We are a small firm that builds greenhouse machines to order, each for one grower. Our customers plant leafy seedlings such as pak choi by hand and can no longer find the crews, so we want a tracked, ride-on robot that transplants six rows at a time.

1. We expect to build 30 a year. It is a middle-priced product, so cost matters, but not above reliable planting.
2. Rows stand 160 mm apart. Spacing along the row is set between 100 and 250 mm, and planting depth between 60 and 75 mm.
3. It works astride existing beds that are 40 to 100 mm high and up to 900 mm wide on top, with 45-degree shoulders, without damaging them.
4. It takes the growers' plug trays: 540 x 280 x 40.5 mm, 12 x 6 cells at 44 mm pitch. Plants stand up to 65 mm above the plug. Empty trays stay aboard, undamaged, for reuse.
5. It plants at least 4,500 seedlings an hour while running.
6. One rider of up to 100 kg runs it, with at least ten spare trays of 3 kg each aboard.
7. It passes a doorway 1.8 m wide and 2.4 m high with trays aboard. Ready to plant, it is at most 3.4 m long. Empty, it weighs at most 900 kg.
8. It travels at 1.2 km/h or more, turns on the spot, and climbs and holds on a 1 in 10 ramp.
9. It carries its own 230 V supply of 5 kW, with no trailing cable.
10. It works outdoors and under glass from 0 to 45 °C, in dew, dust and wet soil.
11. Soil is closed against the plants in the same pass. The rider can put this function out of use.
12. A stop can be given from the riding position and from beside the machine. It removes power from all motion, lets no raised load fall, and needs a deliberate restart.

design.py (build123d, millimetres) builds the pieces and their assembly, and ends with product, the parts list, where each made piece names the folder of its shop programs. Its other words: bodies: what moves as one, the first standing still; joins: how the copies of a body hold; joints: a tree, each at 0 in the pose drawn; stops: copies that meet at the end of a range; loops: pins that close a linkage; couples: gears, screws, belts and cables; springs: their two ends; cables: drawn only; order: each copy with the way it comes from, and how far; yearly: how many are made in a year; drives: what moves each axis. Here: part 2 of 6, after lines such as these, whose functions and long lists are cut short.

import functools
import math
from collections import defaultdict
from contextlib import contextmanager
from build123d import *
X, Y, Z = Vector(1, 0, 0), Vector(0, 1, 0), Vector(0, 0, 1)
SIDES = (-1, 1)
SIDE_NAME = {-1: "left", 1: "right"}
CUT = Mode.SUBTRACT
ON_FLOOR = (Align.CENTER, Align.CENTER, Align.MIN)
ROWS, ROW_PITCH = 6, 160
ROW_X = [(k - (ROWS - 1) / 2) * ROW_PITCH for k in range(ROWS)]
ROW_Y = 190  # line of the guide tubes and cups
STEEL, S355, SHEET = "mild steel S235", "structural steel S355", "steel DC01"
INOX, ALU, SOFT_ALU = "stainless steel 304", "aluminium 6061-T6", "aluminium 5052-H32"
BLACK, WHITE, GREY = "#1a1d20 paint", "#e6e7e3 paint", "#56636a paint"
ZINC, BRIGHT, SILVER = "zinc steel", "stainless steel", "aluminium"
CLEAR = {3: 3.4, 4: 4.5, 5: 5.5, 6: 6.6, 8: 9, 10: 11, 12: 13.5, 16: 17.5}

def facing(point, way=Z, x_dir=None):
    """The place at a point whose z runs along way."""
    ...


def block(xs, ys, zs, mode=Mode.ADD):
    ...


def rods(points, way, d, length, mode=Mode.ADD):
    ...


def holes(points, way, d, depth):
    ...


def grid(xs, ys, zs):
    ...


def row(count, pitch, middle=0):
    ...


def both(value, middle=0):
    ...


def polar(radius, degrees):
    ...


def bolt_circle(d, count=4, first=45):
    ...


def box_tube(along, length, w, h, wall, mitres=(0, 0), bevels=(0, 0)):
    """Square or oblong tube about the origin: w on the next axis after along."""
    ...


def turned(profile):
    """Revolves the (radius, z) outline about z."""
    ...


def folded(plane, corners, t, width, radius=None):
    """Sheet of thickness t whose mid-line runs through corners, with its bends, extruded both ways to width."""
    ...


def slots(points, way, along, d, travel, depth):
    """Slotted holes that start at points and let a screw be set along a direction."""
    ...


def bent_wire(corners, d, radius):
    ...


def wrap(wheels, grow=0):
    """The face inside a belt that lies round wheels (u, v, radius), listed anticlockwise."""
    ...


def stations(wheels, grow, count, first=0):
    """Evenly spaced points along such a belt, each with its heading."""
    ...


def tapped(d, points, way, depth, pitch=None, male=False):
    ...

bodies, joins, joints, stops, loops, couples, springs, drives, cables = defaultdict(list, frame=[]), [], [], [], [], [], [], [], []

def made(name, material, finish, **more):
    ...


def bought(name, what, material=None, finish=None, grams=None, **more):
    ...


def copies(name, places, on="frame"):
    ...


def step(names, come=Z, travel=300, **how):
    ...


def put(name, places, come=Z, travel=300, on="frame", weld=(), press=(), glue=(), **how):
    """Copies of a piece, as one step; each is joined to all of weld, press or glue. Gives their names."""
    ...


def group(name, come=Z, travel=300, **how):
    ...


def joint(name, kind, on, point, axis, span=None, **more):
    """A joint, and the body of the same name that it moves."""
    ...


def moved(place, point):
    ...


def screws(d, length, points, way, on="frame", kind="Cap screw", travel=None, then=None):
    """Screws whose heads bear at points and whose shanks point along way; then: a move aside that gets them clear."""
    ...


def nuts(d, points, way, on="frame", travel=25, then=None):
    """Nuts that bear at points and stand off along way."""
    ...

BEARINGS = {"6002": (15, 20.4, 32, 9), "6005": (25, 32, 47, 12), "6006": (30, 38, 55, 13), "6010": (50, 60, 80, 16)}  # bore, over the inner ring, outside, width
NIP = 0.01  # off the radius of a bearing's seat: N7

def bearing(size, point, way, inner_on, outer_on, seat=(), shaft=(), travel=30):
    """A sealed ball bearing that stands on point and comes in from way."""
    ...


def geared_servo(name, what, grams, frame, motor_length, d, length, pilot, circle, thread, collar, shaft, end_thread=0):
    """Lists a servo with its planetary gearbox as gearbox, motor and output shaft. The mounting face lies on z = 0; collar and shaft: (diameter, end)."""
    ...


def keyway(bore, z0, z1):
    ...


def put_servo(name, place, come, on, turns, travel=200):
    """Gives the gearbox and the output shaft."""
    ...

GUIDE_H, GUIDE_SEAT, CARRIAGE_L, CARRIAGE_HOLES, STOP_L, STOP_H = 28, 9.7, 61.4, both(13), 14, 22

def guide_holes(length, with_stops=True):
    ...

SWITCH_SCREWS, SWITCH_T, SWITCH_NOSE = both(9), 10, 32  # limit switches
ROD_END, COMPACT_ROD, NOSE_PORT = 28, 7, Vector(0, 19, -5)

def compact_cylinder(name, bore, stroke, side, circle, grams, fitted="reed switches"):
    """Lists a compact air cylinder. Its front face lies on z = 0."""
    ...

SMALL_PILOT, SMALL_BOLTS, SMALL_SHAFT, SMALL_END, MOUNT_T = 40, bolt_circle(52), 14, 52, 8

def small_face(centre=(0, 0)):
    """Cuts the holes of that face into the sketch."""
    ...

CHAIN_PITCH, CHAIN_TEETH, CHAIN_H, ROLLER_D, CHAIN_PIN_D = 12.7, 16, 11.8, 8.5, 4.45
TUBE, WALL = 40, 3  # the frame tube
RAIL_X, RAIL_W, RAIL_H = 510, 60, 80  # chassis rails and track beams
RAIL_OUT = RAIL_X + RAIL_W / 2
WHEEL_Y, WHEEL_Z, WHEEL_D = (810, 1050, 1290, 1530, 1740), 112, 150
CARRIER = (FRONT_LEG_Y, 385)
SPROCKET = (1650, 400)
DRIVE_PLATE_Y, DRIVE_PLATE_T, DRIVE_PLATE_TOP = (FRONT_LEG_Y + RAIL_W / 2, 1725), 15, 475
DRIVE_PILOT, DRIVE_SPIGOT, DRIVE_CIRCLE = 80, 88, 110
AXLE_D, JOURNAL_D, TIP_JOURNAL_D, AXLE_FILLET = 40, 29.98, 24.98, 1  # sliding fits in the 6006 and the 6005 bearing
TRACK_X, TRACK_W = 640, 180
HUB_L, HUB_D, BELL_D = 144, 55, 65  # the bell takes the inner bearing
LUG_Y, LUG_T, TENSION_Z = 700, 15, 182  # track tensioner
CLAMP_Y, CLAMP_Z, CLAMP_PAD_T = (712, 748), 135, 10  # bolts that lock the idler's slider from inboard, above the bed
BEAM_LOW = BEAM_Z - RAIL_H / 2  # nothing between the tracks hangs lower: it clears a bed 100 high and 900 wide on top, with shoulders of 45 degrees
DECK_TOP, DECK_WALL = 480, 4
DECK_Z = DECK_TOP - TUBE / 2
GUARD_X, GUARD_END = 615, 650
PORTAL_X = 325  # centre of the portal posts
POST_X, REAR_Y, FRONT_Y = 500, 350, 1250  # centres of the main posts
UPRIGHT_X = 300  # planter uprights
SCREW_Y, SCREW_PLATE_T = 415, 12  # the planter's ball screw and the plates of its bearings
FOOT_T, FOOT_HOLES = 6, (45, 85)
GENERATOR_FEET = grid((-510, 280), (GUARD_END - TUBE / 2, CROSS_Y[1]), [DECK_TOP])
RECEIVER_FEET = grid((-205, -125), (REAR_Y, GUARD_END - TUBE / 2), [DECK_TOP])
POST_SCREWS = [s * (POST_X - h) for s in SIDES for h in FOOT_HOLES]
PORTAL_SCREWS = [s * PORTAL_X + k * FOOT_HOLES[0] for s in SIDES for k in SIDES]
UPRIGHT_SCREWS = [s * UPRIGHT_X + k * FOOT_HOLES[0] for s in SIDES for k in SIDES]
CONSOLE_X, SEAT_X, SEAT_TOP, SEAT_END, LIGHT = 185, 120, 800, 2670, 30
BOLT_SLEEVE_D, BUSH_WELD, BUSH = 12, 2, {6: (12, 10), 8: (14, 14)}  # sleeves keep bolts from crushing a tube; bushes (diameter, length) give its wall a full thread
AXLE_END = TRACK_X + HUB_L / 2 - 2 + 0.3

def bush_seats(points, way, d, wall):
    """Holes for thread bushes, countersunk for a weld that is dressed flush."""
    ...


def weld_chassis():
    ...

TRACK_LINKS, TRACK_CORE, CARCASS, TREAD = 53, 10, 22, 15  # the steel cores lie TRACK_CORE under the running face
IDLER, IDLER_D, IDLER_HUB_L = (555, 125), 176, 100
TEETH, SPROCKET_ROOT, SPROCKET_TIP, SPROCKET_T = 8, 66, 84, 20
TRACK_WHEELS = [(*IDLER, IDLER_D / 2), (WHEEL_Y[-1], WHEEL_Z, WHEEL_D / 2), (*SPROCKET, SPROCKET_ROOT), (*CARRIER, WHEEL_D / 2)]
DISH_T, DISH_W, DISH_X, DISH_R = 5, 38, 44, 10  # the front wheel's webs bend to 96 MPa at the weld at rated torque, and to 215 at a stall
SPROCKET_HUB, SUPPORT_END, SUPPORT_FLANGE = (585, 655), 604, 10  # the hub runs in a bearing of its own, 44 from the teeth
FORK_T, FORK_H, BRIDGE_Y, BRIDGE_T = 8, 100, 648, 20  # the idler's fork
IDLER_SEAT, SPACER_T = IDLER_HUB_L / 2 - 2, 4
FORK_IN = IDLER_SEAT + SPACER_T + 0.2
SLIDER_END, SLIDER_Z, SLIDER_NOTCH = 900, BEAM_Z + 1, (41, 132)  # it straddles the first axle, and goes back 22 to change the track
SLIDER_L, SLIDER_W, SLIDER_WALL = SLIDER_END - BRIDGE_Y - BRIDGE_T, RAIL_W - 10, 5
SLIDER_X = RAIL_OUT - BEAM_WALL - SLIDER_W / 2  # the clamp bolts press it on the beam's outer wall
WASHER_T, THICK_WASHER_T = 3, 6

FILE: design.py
@bought("Rubber track", "rubber track 180 x 60 x 53, steel cored", "rubber NR", "#3b3a39 rubber", 19000)
def make_rubber_track():
    def along(grow, first=0):
        return [Plane((0, p.X, p.Y), X, (0, t.Y, -t.X)).location for p, t in stations(TRACK_WHEELS, grow, TRACK_LINKS, first)]

    with BuildPart() as lug:
        with BuildSketch(Plane.XY.offset(CARCASS - TRACK_CORE - 5)):
            Polygon((17, -14), (38, -14), (44, -19), (89, -19), (89, 17), (17, 17), align=None)
        with BuildSketch(Plane.XY.offset(CARCASS - TRACK_CORE + TREAD)):
            Polygon((21, -7), (40, -7), (46, -12), (84, -12), (84, 9), (21, 9), align=None)
        loft(ruled=True)
    with BuildPart() as guide:
        with BuildSketch(Plane.YZ):
            Polygon((-14, -4), (-6, -32), (6, -32), (14, -4), align=None)
        extrude(amount=7, both=True)
    with BuildPart() as track:
        with BuildSketch(Plane.YZ):
            add(wrap(TRACK_WHEELS, CARCASS))
            add(wrap(TRACK_WHEELS), mode=CUT)
        extrude(amount=TRACK_W / 2, both=True)
        with Locations(*along(TRACK_CORE)):
            Box(SPROCKET_T + 8, 32, 32, mode=CUT)
        add([place * lug.part for place in along(TRACK_CORE, 0.25)]
            + [place * Rot(0, 0, 180) * lug.part for place in along(TRACK_CORE, 0.75)]
            + [place * Pos(x, 0, 0) * guide.part for place in along(TRACK_CORE, 0.5) for x in both(24)])
    return track.part


@made("Wheel dish", S355, ZINC)
def make_wheel_dish():
    r = WHEEL_D / 2
    with BuildPart() as dish:
        with BuildSketch(Plane.XZ) as half:
            Polygon((HUB_D / 2 + 0.1, 0), (r, 0), (r, DISH_W), (r - DISH_T, DISH_W), (r - DISH_T, DISH_T), (HUB_D / 2 + 0.1, DISH_T), align=None)
            fillet(half.vertices().sort_by_distance((r, 0))[0], DISH_R + DISH_T)
            fillet(half.vertices().sort_by_distance((r - DISH_T - 1, DISH_T + 1))[0], DISH_R)
        revolve(axis=Axis.Z)
    return dish.part


def hub_end(size, outside, z):
    """Outline of a hub's end at z, from its bore over the bearing's seat to its outside."""
    seat, deep, inward = BEARINGS[size][2] / 2 - NIP, BEARINGS[size][3] + 2, -math.copysign(1, z)
    relief = [(HUB_BORE / 2, deep + 2), (25, deep + 2), (25, deep)] if size == "6006" else [(HUB_BORE / 2, deep)]
    return [(r, z + inward * u) for r, u in (*relief, (seat, deep), (seat, 0.8), (seat + 0.8, 0), (outside / 2 - 1, 0), (outside / 2, 1))]


HUB_BORE = 42
WHEEL_HUB_PROFILE = [*hub_end("6006", BELL_D, -HUB_L / 2), (BELL_D / 2, 17 - HUB_L / 2), (HUB_D / 2, 21 - HUB_L / 2), *hub_end("6005", HUB_D, HUB_L / 2)[::-1]]
IDLER_HUB_PROFILE = [*hub_end("6006", BELL_D, -IDLER_HUB_L / 2), *hub_end("6006", BELL_D, IDLER_HUB_L / 2)[::-1]]


@made("Wheel hub", S355, ZINC)
def make_wheel_hub():
    with BuildPart() as hub:
        turned(WHEEL_HUB_PROFILE)
    return hub.part


@made("Idler hub", S355, BLACK)
def make_idler_hub():
    with BuildPart() as hub:
        turned(IDLER_HUB_PROFILE)
    return hub.part


@made("Axle washer", STEEL, ZINC)
def make_axle_washer():
    with BuildPart() as washer:
        Cylinder(15, WASHER_T, align=ON_FLOOR)
        Hole(CLEAR[8] / 2)
    return washer.part


@made("Idler disc", STEEL, BLACK)
def make_idler_disc():
    with BuildPart() as disc:
        with BuildSketch():
            Circle(IDLER_D / 2)
            Circle(BELL_D / 2 + 0.1, mode=CUT)
            with PolarLocations(60, 6):
                Circle(11, mode=CUT)
        extrude(amount=SPROCKET_T / 2, both=True)
    return disc.part


IDLER_JOURNAL_L = FORK_IN - IDLER_SEAT + BEARINGS["6006"][3]
# the track pulls the axle's spigots into the closed ends of the cheeks' slots: 15.7 kN at a stall bear there with 47 MPa, and the screws only keep it in
SPIGOT_D, SPIGOT_L = 24, FORK_T - 1
IDLER_JOURNAL = [(0, -SPIGOT_L), (SPIGOT_D / 2 - 0.5, -SPIGOT_L), (SPIGOT_D / 2, 0.5 - SPIGOT_L), (SPIGOT_D / 2, 0), (JOURNAL_D / 2 - 0.8, 0), (JOURNAL_D / 2, 0.8),
                 (JOURNAL_D / 2, IDLER_JOURNAL_L), (17, IDLER_JOURNAL_L), (17.4, IDLER_JOURNAL_L + 0.4)]
IDLER_AXLE_PROFILE = IDLER_JOURNAL + [(r, 2 * FORK_IN - z) for r, z in reversed(IDLER_JOURNAL)]


@made("Idler axle", "steel C45", "bright steel")
def make_idler_axle():
    with BuildPart() as axle:
        turned(IDLER_AXLE_PROFILE)
        holes([(0, 0, -SPIGOT_L)], Z, 12, 29)
        holes([(0, 0, 2 * FORK_IN + SPIGOT_L)], -Z, 12, 29)
    return axle.part


@made("Idler spacer", STEEL, ZINC)
def make_idler_spacer():
    with BuildPart() as spacer:
        Cylinder(18.5, SPACER_T, align=ON_FLOOR)
        Hole(BEARINGS["6006"][0] / 2 + 0.15)
    return spacer.part


@made("Fork cheek", STEEL, BLACK)
def make_fork_cheek():
    with BuildPart() as cheek:
        with BuildSketch(Plane.YZ) as outline:
            Polygon((-45, -FORK_H / 2), (BRIDGE_Y - IDLER[0], -FORK_H / 2), (BRIDGE_Y - IDLER[0], FORK_H / 2), (-45, FORK_H / 2), align=None)
            fillet(outline.vertices().group_by(Axis.X)[0], 12)
            SlotCenterPoint((-45, 0), (0, 0), SPIGOT_D + 0.5, mode=CUT)
        extrude(amount=FORK_T / 2, both=True)
    return cheek.part


@made("Fork bridge", S355, BLACK)
def make_fork_bridge():
    inner, outer, low, raised = RAIL_X - RAIL_W / 2 - TRACK_X, FORK_IN + FORK_T + 6, -FORK_H / 2 - 4, BEAM_LOW - IDLER[1]
    with BuildPart() as bridge:
        with BuildSketch(Plane.XZ):
            Polygon((inner, raised), (inner + RAIL_W, raised), (-FORK_IN - 20, low), (outer, low), (outer, -low), (-FORK_IN - 20, -low), (inner + RAIL_W, 75), (inner, 75), align=None)
        extrude(amount=BRIDGE_T / 2, both=True)
    return bridge.part


@made("Fork slider", STEEL, BLACK)
def make_fork_slider():
    with BuildPart() as slider:
        box_tube(Y, SLIDER_L, RAIL_H - 10, SLIDER_W, SLIDER_WALL)
        slots([(-SLIDER_W / 2, SLIDER_L / 2, WHEEL_Z - SLIDER_Z)], X, Y, SLIDER_NOTCH[0], 2 * SLIDER_NOTCH[1] - SLIDER_NOTCH[0], SLIDER_W)
    return slider.part


SPROCKET_HUB_PROFILE = [(16.5, 0), (24, 0), (24.99, 1), (24.99, SUPPORT_END + 0.5 - SPROCKET_HUB[0]), (29, SUPPORT_END + 0.5 - SPROCKET_HUB[0]),
                        (29, TRACK_X - SPROCKET_T / 2 - SPROCKET_HUB[0]), (26, TRACK_X - SPROCKET_T / 2 - SPROCKET_HUB[0]),
                        (26, SPROCKET_HUB[1] - SPROCKET_HUB[0] - 1), (25, SPROCKET_HUB[1] - SPROCKET_HUB[0]), (16.5, SPROCKET_HUB[1] - SPROCKET_HUB[0]),
                        (16, SPROCKET_HUB[1] - SPROCKET_HUB[0] - 0.5), (16, 0.5)]


@made("Sprocket hub", S355, BLACK)
def make_sprocket_hub():
    with BuildPart() as hub:
        turned(SPROCKET_HUB_PROFILE)
        keyway(32, 0, SPROCKET_HUB[1] - SPROCKET_HUB[0])
    return hub.part


SUPPORT_L, SUPPORT_SEAT = SUPPORT_END - RAIL_OUT, SUPPORT_END - RAIL_OUT - BEARINGS["6010"][3]
SUPPORT_PROFILE = [(DRIVE_PILOT / 2 + 0.5, 1 - DRIVE_PLATE_T), (DRIVE_SPIGOT / 2 - 1, 1 - DRIVE_PLATE_T), (DRIVE_SPIGOT / 2, 2 - DRIVE_PLATE_T), (DRIVE_SPIGOT / 2, 0),
                   (63.5, 0), (64, 0.5), (64, SUPPORT_FLANGE - 0.5), (63.5, SUPPORT_FLANGE), (46, SUPPORT_FLANGE), (46, SUPPORT_L - 1), (45, SUPPORT_L),
                   (40.8, SUPPORT_L), (40 - NIP, SUPPORT_L - 0.8), (40 - NIP, SUPPORT_SEAT), (37, SUPPORT_SEAT), (37, 4 - DRIVE_PLATE_T),
                   (DRIVE_PILOT / 2 + 0.02, 4 - DRIVE_PLATE_T), (DRIVE_PILOT / 2 + 0.02, 1.5 - DRIVE_PLATE_T)]


@made("Sprocket support", S355, BLACK)
def make_sprocket_support():
    """It centres on the gearbox's pilot and takes the track's pull off its shaft."""
    with BuildPart() as support:
        turned(SUPPORT_PROFILE)
        holes([(u, v, 0) for u, v in bolt_circle(DRIVE_CIRCLE)], Z, CLEAR[10], SUPPORT_FLANGE)
    return support.part


@made("Track sprocket", S355, BLACK)
def make_track_sprocket():
    with BuildPart() as sprocket:
        with BuildSketch() as outline:
            Circle(SPROCKET_ROOT)
            with PolarLocations(0, TEETH):
                Polygon((SPROCKET_ROOT - 6, -13), (SPROCKET_TIP, -5), (SPROCKET_TIP, 5), (SPROCKET_ROOT - 6, 13), align=None)
            fillet(outline.vertices().filter_by(lambda v: math.hypot(v.X, v.Y) > SPROCKET_ROOT - 1), 3)
            Circle(26.1, mode=CUT)
        extrude(amount=SPROCKET_T / 2, both=True)
    return sprocket.part


@made("Sprocket washer", STEEL, ZINC)
def make_sprocket_washer():
    with BuildPart() as washer:
        Cylinder(24, THICK_WASHER_T, align=ON_FLOOR)
        Hole(CLEAR[12] / 2)
    return washer.part


DRIVE_FACE = RAIL_OUT - DRIVE_PLATE_T
geared_servo("Travel drive", "AC servo motor 1.5 kW 7.2 N m 2000 rpm with encoder and 10 N m brake, planetary gearbox 40:1 with long shaft", (7500, 9800, 1100),
             130, 225, 130, 150, DRIVE_PILOT, DRIVE_CIRCLE, 10, (40, SPROCKET_HUB[0] - DRIVE_FACE), (32, SPROCKET_HUB[1] - DRIVE_FACE - 2), 12)


def fit_track(s):
    out, side = X * s, SIDE_NAME[s]
    drive = f"{side} track"
    joint(drive, "hinge", "frame", (s * TRACK_X, *SPROCKET), -X)
    mesh = min((p - Vector(SPROCKET) for p, _ in stations(TRACK_WHEELS, TRACK_CORE, TRACK_LINKS)), key=lambda p: (p - Vector(polar(SPROCKET_ROOT, 55))).length)
    shaft = facing((s * DRIVE_FACE, *SPROCKET), out, Y * s)
    teeth = facing((s * TRACK_X, *SPROCKET), out, Vector(0, mesh.X, mesh.Y))
    gearbox, output = put_servo("Travel drive", shaft, -out, "frame", drive, 140)
    with group(f"{side} sprocket support", out, 140):
        support = put("Sprocket support", shaft * Pos(0, 0, DRIVE_PLATE_T))
        bearing("6010", moved(shaft, (0, 0, DRIVE_PLATE_T + SUPPORT_SEAT)), out, drive, "frame", support)
    screws(10, 40, [moved(shaft, (u, v, DRIVE_PLATE_T + SUPPORT_FLANGE)) for u, v in bolt_circle(DRIVE_CIRCLE)], -out)
    with group(f"{side} sprocket", out, 120):
        hub = put("Sprocket hub", shaft * Pos(0, 0, SPROCKET_HUB[0] - DRIVE_FACE), on=drive)
        sprocket = put("Track sprocket", teeth, out, 60, drive, weld=hub)
    put("Sprocket washer", facing((s * SPROCKET_HUB[1], *SPROCKET), out), out, 20, drive)
    screws(12, 30, [(s * (SPROCKET_HUB[1] + THICK_WASHER_T), *SPROCKET)], -out, drive)
    drives.append({"joint": drive, "by": [gearbox, output], "rated": 270, "peak": 600, "speed": 295, "brake": True})
    driven = []
    for k, (y, z) in enumerate([(y, WHEEL_Z) for y in WHEEL_Y] + [CARRIER]):
        wheel = f"{side} road wheel {k + 1}" if k < len(WHEEL_Y) else f"{side} carrier roller"
        centre = Vector(s * TRACK_X, y, z)
        joint(wheel, "hinge", "frame", centre, -X)
        with group(wheel, out, 200):
            hub = put("Wheel hub", facing(centre, out), on=wheel)
            dishes = [put("Wheel dish", facing(centre + way * DISH_X, way), out, 160, wheel, weld=hub)[0] for way in (-out, out)]
            for size, way in (("6005", out), ("6006", -out)):
                bearing(size, centre + way * (HUB_L / 2 - 2 - BEARINGS[size][3]), way, "frame", wheel, hub)
        put("Axle washer", facing((s * AXLE_END, y, z), out), out, 30)
        screws(8, 16, [(s * (AXLE_END + WASHER_T), y, z)], -out)
        driven.append((wheel, dishes[1]))
    wheel, centre = f"{side} idler", Vector(s * TRACK_X, *IDLER)
    joint(wheel, "hinge", "frame", centre, -X)
    with group(f"{side} idler fork", -Y, 240):
        bridge = put("Fork bridge", Location((s * TRACK_X, BRIDGE_Y + BRIDGE_T / 2, IDLER[1]), (0, 0, 90 - 90 * s)))
        put("Fork cheek", [centre + X * x for x in both(FORK_IN + FORK_T / 2)], -Y, weld=bridge)
        put("Fork slider", (s * SLIDER_X, SLIDER_END - SLIDER_L / 2, SLIDER_Z), Y, weld=bridge)
        with group(wheel, -Y, 200):
            hub = put("Idler hub", facing(centre, X), on=wheel)
            disc = put("Idler disc", facing(centre, X), X, 100, wheel, weld=hub)
            bearing("6006", centre - X * (FORK_IN - IDLER_JOURNAL_L), -X, "frame", wheel, hub)
            put("Idler axle", facing(centre - X * FORK_IN, X), X, 120)
            bearing("6006", centre + X * (FORK_IN - IDLER_JOURNAL_L), X, "frame", wheel, hub)
            for way in (X, -X):
                put("Idler spacer", facing(centre + way * (IDLER_SEAT + 0.2), way), way, 20)
        for way in (X, -X):
            put("Sprocket washer", facing(centre + way * (FORK_IN + FORK_T), way), way, 20)
            screws(12, 30, [centre + way * (FORK_IN + FORK_T + THICK_WASHER_T)], -way)
    driven.append((wheel, disc[0]))
    track = put("Rubber track", (s * TRACK_X, 0, 0), in_place="wound")  # endless: it is levered on with the idler pushed back
    nuts(16, [(s * RAIL_X, LUG_Y + LUG_T, TENSION_Z)], Y)
    screws(16, 80, [(s * RAIL_X, BRIDGE_Y + BRIDGE_T + 80, TENSION_Z)], -Y, kind="Hexagon bolt", travel=68, then=out * -100)
    screws(10, 25, grid([s * (SLIDER_X - SLIDER_W / 2 - 25)], CLAMP_Y, [CLAMP_Z]), out, kind="Hexagon bolt")
    couples.extend({"follows": name, "drive": drive, "between": [copy, sprocket[0]], "belt": track[0]} for name, copy in driven)


weld_chassis()
for side in SIDES:
    fit_track(side)


# ================================================================ generator and compressor

GENERATOR = ((-490, 260), (612, 1038), (505, 1070))
RECEIVER_Y, RECEIVER_Z, RECEIVER_R, RECEIVER_X = 493, 600, 112, (-550, -70)
SOCKET_X, SOCKET_Z = (60, 140), 885
MOUNT_H, MOUNT_STUD, GENERATOR_LUG_T = GENERATOR[2][0] - DECK_TOP, 18, 6  # rubber buffers under the ends of its two foot bars
FILLER = (-420, 940)  # open to the sky between the side rails and the conveyors


@bought("Generator", "petrol inverter generator 5 kW 230 V, enclosed, with breaker, sockets and foot bars", "steel", "#0f6272 paint", 62000)
def make_generator():
    (left, right), (back, front), (low, high) = GENERATOR
    middle = (back + front) / 2
    with BuildPart() as generator:
        block((left, right), (back, front), (low, high - 55))
        fillet(generator.edges().filter_by(Axis.Z), 14)
        with BuildSketch(Plane.XY.offset(high - 55)):
            with Locations(((left + right) / 2, middle)):
                RectangleRounded(right - left - 12, front - back - 12, 30)
        extrude(amount=55, taper=18)
        rods([(*FILLER, high)], Z, 70, 16)  # filler cap
        for x, way in ((left, -1), (right, 1)):
            bent_wire([(x - way * 5, back + 50, high - 75), (x + way * 32, back + 50, high - 75), (x + way * 32, front - 50, high - 75), (x - way * 5, front - 50, high - 75)], 18, 22)
            block((x, x - way * 5), both(115, middle - 20), (low + 280, high - 115), CUT)  # service door
            block((x, x - way * 2), (back + 20, front - 20), both(1.5, high - 100), CUT)  # seam of the end panel
            rods(grid([x], (back + 22, middle, front - 22), (low + 25, low + 265, high - 108)), X * way, 9, 2)  # its screws
            for y in (back + 55, front - 65):
                with Locations(*grid([x], [y], row(8, 14, low + 200))):
                    Box(8, 46, 7, mode=CUT)
        for y, way in ((back, -1), (front, 1)):
            block((left + 20, right - 20), (y, y - way * 2), both(1.5, high - 100), CUT)  # seams and screws of the long sides
            rods(grid((left + 28, right - 28), [y], (low + 25, low + 265, high - 108)), Y * way, 9, 2)
        with Locations(*grid(row(3, 70, 110), [back], row(9, 16, low + 230))):
            Box(55, 8, 8, mode=CUT)
        rods(grid(SOCKET_X, [front], [SOCKET_Z]), Y, 55, 25)
        for start, end in zip(GENERATOR_FEET, GENERATOR_FEET[2:]):
            block((start.X - 16, end.X + 16), both(16, start.Y), (low, low + GENERATOR_LUG_T))
        holes([p + Z * MOUNT_H for p in GENERATOR_FEET], Z, CLEAR[8] + 1, GENERATOR_LUG_T)
    return generator.part


@bought("Generator mount", "rubber buffer 30 x 25, two studs M8 x 18", "rubber NR", "black rubber", 45,
        threads=tapped(8, [(0, 0, 0)], -Z, MOUNT_STUD, male=True) + tapped(8, [(0, 0, MOUNT_H)], Z, MOUNT_STUD, male=True))
def make_generator_mount():
    with BuildPart() as mount:
        rods([(0, 0, 0)], Z, 30, MOUNT_H)
        rods([(0, 0, -MOUNT_STUD)], Z, 8, MOUNT_H + 2 * MOUNT_STUD)
    return mount.part


COMPRESSOR = "oil-free air compressor 230 V 750 W, 18 l receiver 8 bar, with pressure switch"
PUMP_Z = RECEIVER_Z + RECEIVER_R + 14
PUMP_BOLTS, OUTLET = grid((-365, -145), both(75, RECEIVER_Y), [PUMP_Z]), Vector(-450, RECEIVER_Y, RECEIVER_Z + RECEIVER_R + 35)


@bought("Air receiver", COMPRESSOR, "steel", "#d8d2a2 paint", 9000, threads=tapped(8, PUMP_BOLTS, -Z, 16))
def make_air_receiver():
    left, right = RECEIVER_X
    with BuildPart() as receiver:
        rods([(left, RECEIVER_Y, RECEIVER_Z)], X, 2 * RECEIVER_R, right - left)
        fillet(receiver.edges().filter_by(GeomType.CIRCLE), 70)
        xs = [p.X for p in RECEIVER_FEET[::2]]
        block((xs[0] - 15, xs[1] + 15), (REAR_Y - 15, GUARD_END - 5), (DECK_TOP, DECK_TOP + 4))  # foot
        for x in xs:
            block(both(3, x), both(70, RECEIVER_Y), (DECK_TOP, RECEIVER_Z - 60))
        block((-400, -110), both(85, RECEIVER_Y), (PUMP_Z - 24, PUMP_Z))  # saddle
        rods([OUTLET], -Z, 20, RECEIVER_R)
        rods([(right - 5, RECEIVER_Y, RECEIVER_Z)], X, 18, 35)  # coupling for the blow gun
        rods([(left + 40, RECEIVER_Y, RECEIVER_Z + 90)], Vector(-1, 0, 0.4).normalized(), 9, 60)  # blow-off cock
        holes(PUMP_BOLTS, -Z, 8, 16)
        holes(RECEIVER_FEET, Z, CLEAR[8], 4)
    return receiver.part


@bought("Compressor pump", COMPRESSOR, "aluminium", "#8f989b paint", 9500)
def make_compressor_pump():
    with BuildPart() as pump:
        block((-385, -125), both(50, RECEIVER_Y), (PUMP_Z, PUMP_Z + 25))
        block((-385, -125), both(85, RECEIVER_Y), (PUMP_Z, PUMP_Z + 4))
        holes(PUMP_BOLTS, Z, CLEAR[8], 4)
        rods([(-395, RECEIVER_Y, PUMP_Z + 75)], X, 128, 280)
        for x in (-355, -155):
            rods([(x, RECEIVER_Y, PUMP_Z + 75)], Z, 64, 150)
            with Locations(*grid([x], [RECEIVER_Y], row(5, 16, PUMP_Z + 190))):
                Box(92, 92, 8)
    return pump.part


put("Generator mount", GENERATOR_FEET, Z, 20)
step(copies("Air receiver", (0, 0, 0)) + copies("Compressor pump", (0, 0, 0)), Z, 600)
screws(8, 16, [p + Z * 4 for p in PUMP_BOLTS], -Z)
screws(8, 12, [p + Z * 4 for p in RECEIVER_FEET], -Z)
put("Generator", (0, 0, 0), Z, 600)
nuts(8, [p + Z * (MOUNT_H + GENERATOR_LUG_T) for p in GENERATOR_FEET], Z)


# ================================================================ upper frame

FOOT_TOP = DECK_TOP + FOOT_T
SIDE_RAIL_Y, SIDE_RAIL_Z, SIDE_RAIL_H = (300, FRONT_Y + TUBE / 2), 1315, 50
POST_TOP = SIDE_RAIL_Z - SIDE_RAIL_H / 2
LOW_RAIL_Z, BEARER_Z, BEARER_Y, BEARER_SCREW = 1140, 1302, (820, FRONT_Y), 347
FENDER_Z = 905
PORTAL_TOP, GANTRY_POST_Y, GANTRY_TOP, TOP_RAIL_Z = 1750, 1110, 1765, 1705
TOP_RAIL_END = GANTRY_POST_Y + TUBE / 2
SPREAD_Z, SPREAD_SCREWS = 1215, both(42)
RACK_BOLTS, EARTH_Z = (1195, 1260), 530

LIFT_STROKE, LIFT_BLOCKS, CARRIER_TOP = 400, (935, 1070), 1095
LIFT_GUIDE_L = LIFT_BLOCKS[1] - LIFT_BLOCKS[0] + CARRIAGE_L + LIFT_STROKE
LIFT_GUIDE_Z = (sum(LIFT_BLOCKS) - LIFT_STROKE) / 2
LIFT_CROSS_Z = 970  # this tube carries the ball screw's fixed bearing; the floating one stands under the rear deck bar
SCREW_BOLTS = grid(both(33), both(33), [0])
SWITCH_IN = 8  # from a rail's tube face to the screws of its limit switches, whose noses the plates pass at 4
LIFT_SWITCHES = (CARRIER_TOP - LIFT_STROKE + 5, CARRIER_TOP - 5)  # the carrier plate's top edge passes one at each end of the stroke

HEAD_Y, PICK_Y = 312, 670
GANTRY_Y, GANTRY_W, GANTRY_BLOCKS = HEAD_Y + 61, 124, both(40)
OVERTRAVEL, SWITCH_PAST = 20, 8  # from the tubes and from the pick line on to the buffers, and to the limit switches
HEAD_BACK, HEAD_REACH = ROW_Y - OVERTRAVEL - HEAD_Y, PICK_Y + OVERTRAVEL - HEAD_Y
BUFFER_D, BUFFER_L, BUFFER_STUD, BUFFER_ANGLE = 20, 20, 10, (50, 8, 30)  # the gantry plate's buffers, and their brackets: leg, wall, length
BUFFER_Z, BUFFER_SCREWS = GUIDE_H + BUFFER_D / 2, grid(both(8), [18], [BUFFER_ANGLE[1]])
BUFFER_SEAT = (HEAD_REACH - HEAD_BACK + GANTRY_W) / 2 + BUFFER_L  # from the middle of the rails
GANTRY_GUIDE_L = 2 * (BUFFER_SEAT - 2)
GANTRY_GUIDE_Y = GANTRY_Y + (HEAD_REACH + HEAD_BACK) / 2
GANTRY_SWITCHES = both((PICK_Y - ROW_Y + GANTRY_W) / 2 + SWITCH_PAST, GANTRY_GUIDE_Y)
TRAVERSE_X, TRAVERSE_Z, TRAVERSE_Y, TRAVERSE_PITCHES = -83, 1810, 116, 78
TRAVERSE_FRONT = TRAVERSE_Y + TRAVERSE_PITCHES * CHAIN_PITCH
TRAVERSE_FACE, HOOD_TOP, HOOD_SCREW_Z, HOOD_SCREWS = 48, 1897, 1872, both(20)
STAND_FOOT_T, STAND_SCREWS, CHAIN_TAKE_UP = 5, grid([28], both(20, TRAVERSE_Y), [0]), 12  # the rear stand slides to tension the chain
TROUGH_X, TROUGH_Z, TROUGH_Y = 378, 1762, (60, 1060)
TROUGH_SPACER, TROUGH_LOW = (10, 60, 25), TOP_RAIL_Z - 10  # three of them keep the trough 11 clear of the gantry plate
FLAG_T = 2  # the traverse's limit switches look at a steel strip under the gantry plate

VALVE_PLATE_Y, VALVE_PLATE_Z, VALVE_PLATE_T = (400, 1000), (985, 1230), 6
VALVE_X = POST_X + TUBE / 2 + VALVE_PLATE_T
REGULATORS, REGULATOR_SCREWS = [(450, 1090), (530, 1090)], both(30)
VALVE_BANK, VALVE_SCREWS = (860, 1195), both(85)
STOP_BOX, STOP_SCREWS = (660, 1060), both(42)
DUMP_VALVE, DUMP_SCREWS = (490, 1085), both(42)  # on the inner face
GUN_PEG, GUN_T, GUN_INLET = Vector(POST_X + TUBE / 2, REAR_Y, 800), 18, (44, -165)  # the blow gun hangs on the right rear post


@made("Post foot", STEEL, BLACK)
def make_post_foot():
    with BuildPart() as foot:
        with BuildSketch():
            with Locations((-37, 0)):
                RectangleRounded(126, TUBE, 3)
            with Locations(*[(-h, 0) for h in FOOT_HOLES]):
                Circle(CLEAR[8] / 2 + 0.5, mode=CUT)
        extrude(amount=FOOT_T)
    return foot.part


@made("Portal foot", STEEL, BLACK)
def make_portal_foot():
    with BuildPart() as foot:
        with BuildSketch():
            RectangleRounded(120, TUBE, 3)
            with GridLocations(2 * FOOT_HOLES[0], 1, 2, 1):
                Circle(CLEAR[8] / 2 + 0.5, mode=CUT)
        extrude(amount=FOOT_T)
    return foot.part


POST_Z = (FOOT_TOP + POST_TOP) / 2


@made("Rear post", STEEL, BLACK)
def make_rear_post():
    with BuildPart() as post:
        box_tube(Z, POST_TOP - FOOT_TOP, TUBE, TUBE, WALL)
        holes(grid([0], [-TUBE / 2], [SPREAD_Z + z - POST_Z for z in SPREAD_SCREWS]), Y, BOLT_SLEEVE_D, TUBE)
    return post.part


@made("Front post", STEEL, BLACK)
def make_front_post():
    with BuildPart() as post:
        box_tube(Z, POST_TOP - FOOT_TOP, TUBE, TUBE, WALL)
        holes(grid([0], [-TUBE / 2], [z - POST_Z for z in RACK_BOLTS]), Y, BOLT_SLEEVE_D, TUBE)
    return post.part


@made("Upper side rail", STEEL, BLACK)
def make_upper_side_rail():
    with BuildPart() as rail:
        box_tube(Y, SIDE_RAIL_Y[1] - SIDE_RAIL_Y[0], SIDE_RAIL_H, TUBE, WALL)
    return rail.part


@made("Rail cap", STEEL, BLACK)
def make_rail_cap():
    with BuildPart() as cap:
        with BuildSketch(Plane.XZ):
            RectangleRounded(TUBE, SIDE_RAIL_H, WALL + 1)
        extrude(amount=WALL)
    return cap.part


@made("Lower side rail", STEEL, BLACK)
def make_lower_side_rail():
    with BuildPart() as rail:
        box_tube(Y, FRONT_Y - REAR_Y - TUBE, TUBE, TUBE, WALL)
    return rail.part


@made("Frame cross tube", STEEL, BLACK)
def make_frame_cross_tube():
    with BuildPart() as tube:
        box_tube(X, 2 * POST_X - TUBE, TUBE, TUBE, WALL)
    return tube.part


@made("Conveyor bearer", STEEL, BLACK)
def make_conveyor_bearer():
    with BuildPart() as tube:
        box_tube(X, 2 * POST_X - TUBE, TUBE, TUBE, WALL)
        bush_seats(grid(both(BEARER_SCREW), [0], [TUBE / 2]), -Z, 6, WALL)
    return tube.part


UPRIGHT_Z = (FOOT_TOP + LOW_RAIL_Z - TUBE / 2) / 2


@made("Planter upright", STEEL, BLACK)
def make_planter_upright():
    with BuildPart() as upright:
        box_tube(Z, LOW_RAIL_Z - TUBE / 2 - FOOT_TOP, TUBE, TUBE, DECK_WALL)
        holes(grid([0], [-TUBE / 2], [LIFT_GUIDE_Z + u - UPRIGHT_Z for u in guide_holes(LIFT_GUIDE_L)]), Y, 4, DECK_WALL)
        holes(grid([TUBE / 2], [SWITCH_IN - TUBE / 2], [z + u - UPRIGHT_Z for z in LIFT_SWITCHES for u in SWITCH_SCREWS]), -X, 4, DECK_WALL)
    return upright.part


@made("Lift cross tube", STEEL, BLACK)
def make_lift_cross_tube():
    with BuildPart() as tube:
        box_tube(X, 2 * UPRIGHT_X - TUBE, TUBE, TUBE, WALL)
    return tube.part


@made("Screw plate", STEEL, BLACK)
def make_screw_plate():
    with BuildPart() as plate:
        with BuildSketch() as outline:
            Polygon((-80, REAR_Y - 14 - SCREW_Y), (80, REAR_Y - 14 - SCREW_Y), (46, 46), (-46, 46), align=None)
            fillet(outline.vertices(), 6)
            Circle(16, mode=CUT)
        extrude(amount=SCREW_PLATE_T)
        holes(SCREW_BOLTS, Z, 6, SCREW_PLATE_T)
    return plate.part

@made("Portal post", STEEL, BLACK)
def make_portal_post():
    with BuildPart() as post:
        box_tube(Z, PORTAL_TOP - TUBE / 2 - FOOT_TOP, TUBE, TUBE, WALL, (0, 45))
    return post.part


@made("Portal bar", STEEL, BLACK)
def make_portal_bar():
    with BuildPart() as bar:
        box_tube(X, 2 * PORTAL_X, TUBE, TUBE, WALL, bevels=(-45, 45))
    return bar.part


GANTRY_FOOT = SIDE_RAIL_Z + SIDE_RAIL_H / 2


@made("Gantry post", STEEL, BLACK)
def make_gantry_post():
    with BuildPart() as post:
        box_tube(Z, GANTRY_TOP - TUBE / 2 - GANTRY_FOOT, TUBE, TUBE, WALL, (0, 45))
    return post.part


@made("Gantry bar", STEEL, BLACK)
def make_gantry_bar():
    with BuildPart() as bar:
        box_tube(X, 2 * POST_X, TUBE, TUBE, WALL, bevels=(-45, 45))
    return bar.part


@made("Top rail", STEEL, BLACK)
def make_top_rail():
    middle = (TOP_RAIL_END + TUBE) / 2
    with BuildPart() as rail:
        box_tube(Y, TOP_RAIL_END - TUBE, TUBE, TUBE, DECK_WALL)
        holes(grid([0], [GANTRY_GUIDE_Y + u - middle for u in guide_holes(GANTRY_GUIDE_L, False)], [TUBE / 2]), -Z, 4, DECK_WALL)
        holes([(p.X, y - middle, TUBE / 2) for p in BUFFER_SCREWS for y in both(BUFFER_SEAT + p.Y, GANTRY_GUIDE_Y)], -Z, 4, DECK_WALL)
        holes(grid([TUBE / 2], [y + u - middle for y in GANTRY_SWITCHES for u in SWITCH_SCREWS], [TUBE / 2 - SWITCH_IN - FLAG_T]), -X, 4, DECK_WALL)
    return rail.part


@made("Idler shelf", STEEL, BLACK)
def make_idler_shelf():
    with BuildPart() as shelf:
        with BuildSketch():
            with Locations((0, 82)):
                RectangleRounded(2 * TRAVERSE_FACE, 152, 3)
        extrude(amount=GANTRY_TOP - STAND_FOOT_T - PORTAL_TOP)
        holes(STAND_SCREWS, Z, 6, GANTRY_TOP - STAND_FOOT_T - PORTAL_TOP)
    return shelf.part


@made("Stand foot", STEEL, BLACK)
def make_stand_foot():
    with BuildPart() as foot:
        with BuildSketch():
            with Locations((-4, TRAVERSE_Y)):
                RectangleRounded(2 * TRAVERSE_FACE - 8, 76, 2)
        extrude(amount=-STAND_FOOT_T)
        slots(STAND_SCREWS, -Z, Y, CLEAR[6], CHAIN_TAKE_UP, STAND_FOOT_T)
    return foot.part


@made("Sprocket stand", STEEL, BLACK)
def make_sprocket_stand():
    low, high = GANTRY_TOP - TRAVERSE_Z, HOOD_TOP - 8 - TRAVERSE_Z
    with BuildPart() as stand:
        with BuildSketch(Plane.YZ):
            with Locations((0, (low + high) / 2)):
                RectangleRounded(72, high - low, 3)
            small_face()
        extrude(amount=MOUNT_T / 2, both=True)
        holes(grid([-MOUNT_T / 2], HOOD_SCREWS, [HOOD_SCREW_Z - TRAVERSE_Z]), X, 5, MOUNT_T)
    return stand.part


@made("Chain trough", SHEET, BLACK)
def make_chain_trough():
    inner = PORTAL_X + TUBE / 2 + TROUGH_SPACER[0] + 1 - TROUGH_X
    with BuildPart() as trough:
        folded(Plane.XZ, [(inner, TROUGH_LOW - TROUGH_Z), (inner, -1), (26, -1), (26, 16)], 2, TROUGH_Y[1] - TROUGH_Y[0])
    return trough.part


@made("Trough spacer", STEEL, BLACK)
def make_trough_spacer():
    with BuildPart() as spacer:
        Box(*TROUGH_SPACER, align=(Align.MIN, Align.CENTER, Align.MIN))
    return spacer.part


@made("Valve plate", STEEL, BLACK)
def make_valve_plate():
    with BuildPart() as plate:
        with BuildSketch(Plane.YZ) as outline:
            (back, front), (low, high) = VALVE_PLATE_Y, VALVE_PLATE_Z
            Polygon((back, low + 70), (back + 190, low + 70), (back + 200, low), (back + 320, low), (back + 330, LOW_RAIL_Z - 12), (front, LOW_RAIL_Z - 12),
                    (front, high), (back + 330, high), (back + 320, LOW_RAIL_Z + 12), (back, LOW_RAIL_Z + 12), align=None)
            fillet(outline.vertices(), 5)
        extrude(amount=VALVE_PLATE_T)
        holes([(0, y + u, z) for y, z in REGULATORS for u in REGULATOR_SCREWS] + [(0, VALVE_BANK[0] + u, VALVE_BANK[1]) for u in VALVE_SCREWS]
              + [(0, STOP_BOX[0], STOP_BOX[1] + u) for u in STOP_SCREWS] + [(0, DUMP_VALVE[0] + u, DUMP_VALVE[1]) for u in DUMP_SCREWS], X, 5, VALVE_PLATE_T)
    return plate.part


@bought("Gun peg", "headed weld stud 6 x 28", "mild steel", BLACK, 8)
def make_gun_peg():
    with BuildPart() as peg:
        turned([(0, 0), (3, 0), (3, 25), (5, 25), (5, 28), (0, 28)])
    return peg.part


def weld_upper_frame():
    rear, front, upper, lower, portal, gantry = [], [], [], [], [], []
    for s in SIDES:
        turn = (0, 0, 90 - 90 * s)
        with group(f"{SIDE_NAME[s]} frame side", X * s):
            upper += put("Upper side rail", (s * POST_X, sum(SIDE_RAIL_Y) / 2, SIDE_RAIL_Z))
            put("Rail cap", (s * POST_X, SIDE_RAIL_Y[0], SIDE_RAIL_Z), -Y, weld=upper[-1:])
            for posts, name, y in ((rear, "Rear post", REAR_Y), (front, "Front post", FRONT_Y)):
                posts += put(name, (s * POST_X, y, POST_Z), -Z, weld=upper[-1:])
                put("Post foot", Location((s * POST_X, y, DECK_TOP), turn), -Z, weld=posts[-1:])
            put("Post sleeve", [facing((s * POST_X, FRONT_Y, z), Y) for z in RACK_BOLTS], Y, 50, weld=front[-1:])
            put("Post sleeve", [facing((s * POST_X, REAR_Y, SPREAD_Z + z), Y) for z in SPREAD_SCREWS], -Y, 50, weld=rear[-1:])
            lower += put("Lower side rail", (s * POST_X, (REAR_Y + FRONT_Y) / 2, LOW_RAIL_Z), X * s, weld=[rear[-1], front[-1]])
            gantry += put("Gantry post", Location((s * POST_X, GANTRY_POST_Y, (GANTRY_FOOT + GANTRY_TOP - TUBE / 2) / 2), turn), weld=upper[-1:])
    put("Lower side rail", (POST_X, (REAR_Y + FRONT_Y) / 2, FENDER_Z), X, weld=[rear[1], front[1]])
    put("Valve plate", (POST_X + TUBE / 2, 0, 0), X, weld=lower[1:])
    put("Gun peg", facing(GUN_PEG, X), X, 20, weld=rear[1:])
    cross = put("Frame cross tube", (0, REAR_Y, LOW_RAIL_Z), -Y, weld=rear)
    put("Earth stud", facing((TUBE / 2 - POST_X, FRONT_Y, EARTH_Z), X), X, 20, weld=front[:1])
    for y, z, come, ends in ((BEARER_Y[0], LOW_RAIL_Z, -Z, lower), (FRONT_Y, LOW_RAIL_Z, Y, front), *((y, BEARER_Z, Z, upper) for y in BEARER_Y)):
        bearer = put("Conveyor bearer", (0, y, z), come, weld=ends)
        put("Thread bush M6", grid(both(BEARER_SCREW), [y], [z + TUBE / 2]), Z, 20, weld=bearer)
    uprights = put("Planter upright", grid(both(UPRIGHT_X), [REAR_Y], [UPRIGHT_Z]), -Z, weld=cross)
    for upright, x in zip(uprights, both(UPRIGHT_X)):
        put("Portal foot", (x, REAR_Y, DECK_TOP), -Z, weld=[upright])
    tube = put("Lift cross tube", (0, REAR_Y, LIFT_CROSS_Z), -Y, weld=uprights)
    put("Screw plate", (0, SCREW_Y, LIFT_CROSS_Z - TUBE / 2 - SCREW_PLATE_T), Y, weld=tube)
    bar = put("Gantry bar", (0, GANTRY_POST_Y, GANTRY_TOP - TUBE / 2), weld=gantry)
    rails = put("Top rail", grid(both(PORTAL_X), [(TOP_RAIL_END + TUBE) / 2], [TOP_RAIL_Z]), -Y, weld=bar)
    for s, rail in zip(SIDES, rails):
        portal += put("Portal post", Location((s * PORTAL_X, TUBE / 2, (FOOT_TOP + PORTAL_TOP - TUBE / 2) / 2), (0, 0, 90 - 90 * s)), -Y, weld=[rail])
        put("Portal foot", (s * PORTAL_X, TUBE / 2, DECK_TOP), -Z, weld=portal[-1:])
    top = put("Portal bar", (0, TUBE / 2, PORTAL_TOP - TUBE / 2), weld=portal)
    put("Idler shelf", (TRAVERSE_X, 0, PORTAL_TOP), weld=top)
    put("Sprocket stand", (TRAVERSE_X + TRAVERSE_FACE - MOUNT_T / 2, TRAVERSE_FRONT, TRAVERSE_Z), weld=bar)
    spacers = put("Trough spacer", grid([PORTAL_X + TUBE / 2], row(3, 440, sum(TROUGH_Y) / 2), [TROUGH_LOW]), X, 30, weld=rails[1:])
    put("Chain trough", (TROUGH_X, sum(TROUGH_Y) / 2, TROUGH_Z), X, weld=spacers)


with group("upper frame", Z, 900):
    weld_upper_frame()
screws(8, 16, grid(POST_SCREWS + UPRIGHT_SCREWS, [REAR_Y], [FOOT_TOP]), -Z, kind="Hexagon bolt", then=Y * -60)
screws(8, 16, grid(POST_SCREWS, [FRONT_Y], [FOOT_TOP]), -Z, kind="Hexagon bolt", then=Y * 120)
screws(8, 16, grid(PORTAL_SCREWS, [TUBE / 2], [FOOT_TOP]), -Z, kind="Hexagon bolt")
with group("idler stand", Z, 60):
    stand_foot = put("Stand foot", (TRAVERSE_X, 0, GANTRY_TOP))
    put("Sprocket stand", (TRAVERSE_X - TRAVERSE_FACE + MOUNT_T / 2, TRAVERSE_Y, TRAVERSE_Z), weld=stand_foot)
screws(6, 14, [p + Vector(TRAVERSE_X, 0, GANTRY_TOP) for p in STAND_SCREWS], -Z)


# ================================================================ planter: lift, frame, cups and duckbills

PLANTER_X, PLANTER_Y, PLANTER_Z, PLANTER_WALL = 520, 85, (560, 710), 2  # centres of its tubes; y from the row line
PLANTER_IN = PLANTER_Y - LIGHT / 2
SEAT_Z, SEAT_T = PLANTER_Z[0] + LIGHT / 2, 4
# the screw pushes 225 ahead of the duckbills: a rib makes a T of each carrier plate (50 MPa at the servo's 4000 N), and the nut rocks on trunnions, so no bending tilts it
CARRIER_T, RIB_T, DRIVING_ROD_Z, DRIVING_ROD_W, DRIVING_ROD_H, NUT_PLATE_T = 12, 10, 858, 50, 80, 20
DRIVING_ROD_SCREWS, NUT_BLOCK, TRUNNION = grid(row(3, 64), both(12), [0]), (68, 52), (10, 20)
CARRIER_Y = ROW_Y + PLANTER_Y + LIGHT / 2
CARRIER_HEAD = TUBE / 2 + SWITCH_T + 2  # half the width of a carrier plate's top, which covers the limit switches' noses
DRIVING_ROD_Y = CARRIER_Y - DRIVING_ROD_W / 2
NUT_PLATE_Z, NUT_BOLTS = DRIVING_ROD_Z + DRIVING_ROD_H / 2, [polar(23.5, a) for a in (45, 135, 225, 315)]
CUP_TOP, CUP_RIM, CUP_D, CUP_THROAT, CUP_SCREWS = 745, 124, 94, 62, both(40)
PIVOT_X, PIVOT_D, SLEEVE_D = 43, 8, 14
JAW_BUSH_D, JAW_BUSH_L, JAW_BUSH_FLANGE = 10, 9, 1
SLEEVE_END = PLANTER_IN - JAW_BUSH_FLANGE - 0.4
JAW_TOP, JAW_TIP, JAW_R, JAW_T, JAW_FACETS = 10, -185, (36.3, 13), 1.5, 5  # from the pivot's height; R: to the facets, at top and tip; a cone in five facets
LEVER_R, LEVER_Y, LEVER_T = 65, 65, 4  # levers and links of the jaws
LINK_Y, LINK_D, LINK_PIN, DUCKBILL_STROKE = 56, 12, 5, 10
LINK_Z = PLANTER_Z[0] + LEVER_R
END_PLATE_X, END_PLATE_T, DUCKBILL_BOLTS = 474, 6, both(19)  # the cylinders end flush with the planter's frame, which passes the guard at 40
PUSHER_T, PUSHER_Y, LINK_GUIDE_X = 12, 42, 320
EAR_Y, EAR_T, EAR_Z, POINT = 22.5, 3, (8, -40), (14, 20, 55)  # gussets, and the point: thickness, width, mitre
LEAD = 10  # of the ball screw
PIVOTS = [x + s * PIVOT_X for x in ROW_X for s in SIDES]


@made("Planter top tube", STEEL, BLACK)
def make_planter_top_tube():
    with BuildPart() as tube:
        box_tube(X, 2 * PLANTER_X + LIGHT, LIGHT, LIGHT, PLANTER_WALL)
    return tube.part


@made("Planter pivot tube", STEEL, BLACK)
def make_planter_pivot_tube():
    with BuildPart() as tube:
        box_tube(X, 2 * PLANTER_X + LIGHT, LIGHT, LIGHT, 2 * PLANTER_WALL)
        holes(grid(PIVOTS, [-LIGHT / 2], [0]), Y, PIVOT_D + 0.2, LIGHT)
        holes(grid([x + PIVOT_X for x in ROW_X], [0], [-LIGHT / 2]), Z, 4, 2 * PLANTER_WALL)
    return tube.part


@made("Planter end tube", STEEL, BLACK)
def make_planter_end_tube():
    with BuildPart() as tube:
        box_tube(Y, 2 * PLANTER_IN, LIGHT, LIGHT, PLANTER_WALL)
    return tube.part


@made("Planter strut", STEEL, BLACK)
def make_planter_strut():
    with BuildPart() as tube:
        box_tube(Z, PLANTER_Z[1] - PLANTER_Z[0] - LIGHT, LIGHT, LIGHT, PLANTER_WALL)
    return tube.part


@made("Cup seat", STEEL, BLACK)
def make_cup_seat():
    with BuildPart() as seat:
        with BuildSketch():
            Rectangle(2 * PLANTER_X - 50, 2 * PLANTER_Y)
            with Locations(*[(x + s * PIVOT_X, s * PLANTER_Y) for x in ROW_X for s in SIDES]):
                RectangleRounded(34, 2 * (PLANTER_Y - LEVER_Y + 5), 2, mode=CUT)
            with GridLocations(ROW_PITCH, 1, ROWS, 1):
                Circle(CUP_THROAT / 2 + 0.5, mode=CUT)
                with GridLocations(1, 2 * CUP_SCREWS[1], 1, 2):
                    Circle(2.4, mode=CUT)
        extrude(amount=SEAT_T)
    return seat.part


@made("Planter end plate", STEEL, BLACK)
def make_planter_end_plate():
    low, high = SEAT_Z + SEAT_T - LINK_Z, PLANTER_Z[1] - LIGHT / 2 - LINK_Z
    with BuildPart() as plate:
        with BuildSketch(Plane.YZ):
            Polygon((-PLANTER_Y, low), (PLANTER_Y, low), (PLANTER_Y, high), (-PLANTER_Y, high), align=None)
            with Locations((-14, (low + high) / 2)):
                RectangleRounded(48, high - low - 36, 6, mode=CUT)
            with Locations((PUSHER_Y, 0)):
                Circle(8, mode=CUT)
                with GridLocations(2 * DUCKBILL_BOLTS[1], 2 * DUCKBILL_BOLTS[1], 2, 2):
                    Circle(CLEAR[6] / 2, mode=CUT)
            with Locations((-LINK_Y, 0)):
                Circle(LINK_D / 2 + 0.25, mode=CUT)
        extrude(amount=END_PLATE_T)
    return plate.part


@made("Link guide", STEEL, BLACK)
def make_link_guide():
    with BuildPart() as guide:
        with BuildSketch(Plane.YZ):
            Circle(LINK_D + 1)
            Rectangle(2 * LINK_D + 2, LINK_Z - SEAT_Z - SEAT_T, align=(Align.CENTER, Align.MAX))
            Circle(LINK_D / 2 + 0.25, mode=CUT)
        extrude(amount=END_PLATE_T)
    return guide.part


@made("Carrier plate", STEEL, BLACK)
def make_carrier_plate():
    low = PLANTER_Z[0] - 10
    with BuildPart() as plate:
        with BuildSketch(Plane.XZ) as outline:
            Polygon((-11, low), (11, low), (11, low + 40), (50, PLANTER_Z[1] - 15), (50, PLANTER_Z[1] + 15), (CARRIER_HEAD, CARRIER_TOP), (-CARRIER_HEAD, CARRIER_TOP),
                    (-50, PLANTER_Z[1] + 15), (-50, PLANTER_Z[1] - 15), (-11, low + 40), align=None)
            fillet(outline.vertices(), 4)
        extrude(amount=-CARRIER_T)
        holes([(u, 0, z + v) for z in LIFT_BLOCKS for u in CARRIAGE_HOLES for v in CARRIAGE_HOLES], Y, CLEAR[4], CARRIER_T)
    return plate.part


@made("Carrier rib", STEEL, BLACK)
def make_carrier_rib():
    low, high = PLANTER_Z[1] + LIGHT / 2, CARRIER_TOP - 8
    with BuildPart() as rib:
        with BuildSketch(Plane.YZ):
            Polygon((0, low), (0, high), (-10, high), (-DRIVING_ROD_W, LIFT_BLOCKS[0] + 20), (-DRIVING_ROD_W, DRIVING_ROD_Z - DRIVING_ROD_H / 2 - 8), (4 - LIGHT, low), align=None)
        extrude(amount=RIB_T / 2, both=True)
    return rib.part


@made("Driving rod", STEEL, BLACK)
def make_driving_rod():
    with BuildPart() as rod:
        box_tube(X, 2 * UPRIGHT_X - RIB_T, DRIVING_ROD_W, DRIVING_ROD_H, DECK_WALL)
        holes([p - Z * DRIVING_ROD_H / 2 for p in DRIVING_ROD_SCREWS], Z, BOLT_SLEEVE_D, DRIVING_ROD_H)
    return rod.part


@made("Rod sleeve", STEEL, BLACK)
def make_rod_sleeve():
    with BuildPart() as tube:
        Cylinder(BOLT_SLEEVE_D / 2, DRIVING_ROD_H)
        Hole(CLEAR[8] / 2)
    return tube.part


@made("Nut plate", S355, ZINC)
def make_nut_plate():
    """A fork for the nut's block."""
    back, gap, prong = DRIVING_ROD_Y - SCREW_Y, NUT_BLOCK[0] / 2 + 0.3, NUT_BLOCK[0] / 2 + TRUNNION[1] - 0.3
    half = [(84, back - DRIVING_ROD_W / 2), (84, back + 30), (prong, -30), (prong, 16), (gap, 16), (gap, -NUT_BLOCK[1] / 2 - 6)]
    with BuildPart() as plate:
        with BuildSketch() as outline:
            Polygon(*half, *[(-u, v) for u, v in reversed(half)], align=None)
            fillet(outline.vertices(), 5)
        extrude(amount=NUT_PLATE_T)
        holes([p + Y * back for p in DRIVING_ROD_SCREWS], Z, CLEAR[8], NUT_PLATE_T)
        holes([(-prong, 0, NUT_PLATE_T / 2)], X, TRUNNION[0], 2 * prong)
    return plate.part


@made("Nut block", S355, ZINC)
def make_nut_block():
    with BuildPart() as rocker:
        with BuildSketch():
            RectangleRounded(*NUT_BLOCK, 5)
            Circle(18.3, mode=CUT)
        extrude(amount=NUT_PLATE_T)
        holes([(u, v, NUT_PLATE_T) for u, v in NUT_BOLTS], -Z, 6, 14)
        holes([(-NUT_BLOCK[0] / 2, 0, NUT_PLATE_T / 2)], X, 8, NUT_BLOCK[0])
    return rocker.part


CUP_PROFILE = [(CUP_THROAT / 2, 0), (CUP_D / 2, 0), (CUP_D / 2, 112), (CUP_RIM / 2, CUP_TOP - SEAT_Z - SEAT_T), (CUP_RIM / 2 - 2, CUP_TOP - SEAT_Z - SEAT_T),
               (CUP_D / 2 - 2, 112), (CUP_D / 2 - 2, 45), (CUP_THROAT / 2, 12)]


@made("Seedling cup", "PETG", "#dfe3e6 plastic")
def make_seedling_cup():
    with BuildPart() as cup:
        turned(CUP_PROFILE)
        holes(grid([0], CUP_SCREWS, [0]), Z, 3.5, 14)
    return cup.part


JAW_SLOPE = (JAW_R[0] - JAW_R[1]) / (JAW_TOP - JAW_TIP)


@made("Duckbill jaw", INOX, BRIGHT)
def make_duckbill_jaw():
    """Half a cone, folded in facets and open toward -x."""
    half_facet = 90 / JAW_FACETS
    with BuildPart() as jaw:
        for mode, radius, bend in ((Mode.ADD, JAW_R[0], 2 * JAW_T), (CUT, JAW_R[0] - JAW_T * math.hypot(1, JAW_SLOPE), JAW_T)):
            with BuildPart(mode=mode) as cone:
                with BuildSketch(Plane.XY.offset(JAW_TOP)):
                    RegularPolygon(radius, 2 * JAW_FACETS, major_radius=False, rotation=half_facet)
                extrude(amount=JAW_TIP - JAW_TOP)
                draft(cone.faces().filter_by(Plane.XY, reverse=True), Plane.XY.offset(JAW_TOP), -math.degrees(math.atan(JAW_SLOPE)))
                fillet(cone.edges().filter_by(lambda e: e.length > 100 and e.center().X > 1), bend)
        for s in SIDES:
            top, tip = (Vector(0.9, s * r / math.cos(math.radians(half_facet)), z) for r, z in zip(JAW_R, (JAW_TOP, JAW_TIP)))
            split(bisect_by=Plane(top, z_dir=(top - tip).cross(Vector(*polar(1, s * (90 - half_facet)), -JAW_SLOPE)) * -s))
    return jaw.part


JAW_SHIFT = PIVOT_X - (SLEEVE_D / 2) * math.hypot(1, JAW_SLOPE) - (JAW_R[0] - JAW_TOP * JAW_SLOPE)  # the jaw's back lies on its sleeve


@made("Jaw sleeve", INOX, BRIGHT)
def make_jaw_sleeve():
    with BuildPart() as tube:
        with BuildSketch(Plane.XZ):
            Circle(SLEEVE_D / 2)
            Circle(PIVOT_D / 2 + 0.5, mode=CUT)
        extrude(amount=SLEEVE_END, both=True)
        for s in SIDES:
            holes([Y * s * SLEEVE_END], Y * -s, JAW_BUSH_D, JAW_BUSH_L + 2)
    return tube.part


@bought("Jaw bush", "flanged polymer plain bearing 8 x 10 x 10, dry running", "PA6-GF30", "#4a4d50 plastic", 0.6)
def make_jaw_bush():
    bore, seat = PIVOT_D / 2 + 0.04, JAW_BUSH_D / 2 + 0.02
    with BuildPart() as bush:
        turned([(bore, -JAW_BUSH_L), (seat - 0.3, -JAW_BUSH_L), (seat, 0.5 - JAW_BUSH_L), (seat, 0), (7.5, 0), (7.5, JAW_BUSH_FLANGE), (bore + 0.4, JAW_BUSH_FLANGE), (bore, JAW_BUSH_FLANGE - 0.4)])
    return bush.part


@made("Jaw ear", INOX, BRIGHT)
def make_jaw_ear():
    """It ties the sleeve to the jaw's second facet."""
    across, along = polar(1, 180 / JAW_FACETS)
    edge = [(JAW_SHIFT - PIVOT_X + (JAW_R[0] - (JAW_TOP - z) * JAW_SLOPE - EAR_Y * along) / across, z) for z in EAR_Z]
    with BuildPart() as ear:
        with BuildSketch(Plane.XZ):
            Circle(11)
            Polygon(*edge, (edge[1][0] + 4, EAR_Z[1]), polar(11, -45), polar(11, 90), align=None)
            Circle(SLEEVE_D / 2 + 0.1, mode=CUT)
        extrude(amount=EAR_T / 2, both=True)
    return ear.part


@made("Jaw point", INOX, BRIGHT)
def make_jaw_point():
    """It shuts the jaw's tip and parts the soil."""
    thick, wide, mitre = POINT
    with BuildPart() as point:
        block((0, thick), both(wide / 2), (-2 * thick, 0))
        split(bisect_by=Plane((thick, 0, -1), z_dir=(-polar(1, mitre)[1], 0, polar(1, mitre)[0])))
    return point.part


@made("Jaw lever", INOX, BRIGHT)
def make_jaw_lever():
    with BuildPart() as lever:
        with BuildSketch(Plane.XZ):
            add(wrap([(0, 0, 12), (0, LEVER_R + 2, 8)]))
            Circle(SLEEVE_D / 2 + 0.1, mode=CUT)
            with Locations((0, LEVER_R + 0.5)):
                SlotCenterToCenter(4, LINK_PIN + 0.3, 90, mode=CUT)
        extrude(amount=LEVER_T / 2, both=True)
    return lever.part


JAW_PIN_L, LEAD_IN = 2 * PLANTER_Y + LIGHT, 0.8


@made("Jaw pin", INOX, BRIGHT)
def make_jaw_pin():
    with BuildPart() as pin:
        rods([(0, -JAW_PIN_L / 2, 0)], Y, PIVOT_D, JAW_PIN_L)
        chamfer(pin.edges().filter_by(GeomType.CIRCLE), LEAD_IN)
    return pin.part


LINK_ENDS = (-END_PLATE_X - END_PLATE_T - 10, END_PLATE_X + END_PLATE_T - COMPACT_ROD)


@made("Link rod", "stainless steel 303", BRIGHT)
def make_link_rod():
    with BuildPart() as rod:
        rods([(LINK_ENDS[0], 0, 0)], X, LINK_D, LINK_ENDS[1] - LINK_ENDS[0])
        holes(grid([x + PIVOT_X for x in ROW_X], [-LINK_D / 2], [0]), Y, LINK_PIN, LINK_D)
    return rod.part


@made("Link pusher", ALU, SILVER)
def make_link_pusher():
    with BuildPart() as pusher:
        with BuildSketch(Plane.YZ):
            with Locations(((PUSHER_Y + LINK_Y) / 2, 0)):
                SlotCenterToCenter(LINK_Y - PUSHER_Y, 2 * LINK_D)
        extrude(amount=-PUSHER_T)
        holes([(0, PUSHER_Y, 0)], -X, CLEAR[8], PUSHER_T)
        holes([(0, LINK_Y, 0)], -X, LINK_D + 0.1, PUSHER_T)
        holes([(-PUSHER_T / 2, LINK_Y, 0)], Z, 6, LINK_D)
    return pusher.part


DUCKBILL_SIDE = 54.5
compact_cylinder("Duckbill cylinder", 40, DUCKBILL_STROKE, DUCKBILL_SIDE, 2 * DUCKBILL_BOLTS[1], 330)

SCREW_SEATS = [z - TUBE / 2 for z in (DECK_Z, LIFT_CROSS_Z)]  # tops of the two screw plates
BALL_SCREW = "ball screw and nut 20 x 10 with wipers, thread 490 long, 11 kN"
BRACKET_H, BRACKET_FOOT, SERVO_BOLTS = 100, 12, bolt_circle(90)
THREAD_Z = (SCREW_SEATS[0] + 18, SCREW_SEATS[1])
NUT_Z = NUT_PLATE_Z + NUT_PLATE_T
FIXED_RING = (2, 26)  # the fixed bearing, above the upper screw plate


@bought("Ball screw", BALL_SCREW, "bearing steel", "bright steel", 1310, threads=tapped(15, [(0, 0, THREAD_Z[1] + 36)], -Z, 12, 1, True))
def make_ball_screw():
    with BuildPart() as screw:
        rods([(0, 0, THREAD_Z[0])], Z, 20, THREAD_Z[1] - THREAD_Z[0] + 2)
        rods([(0, 0, THREAD_Z[0] - 14)], Z, 15, THREAD_Z[1] - THREAD_Z[0] + 50)
        rods([(0, 0, THREAD_Z[1])], Z, 12, 58)
    return screw.part
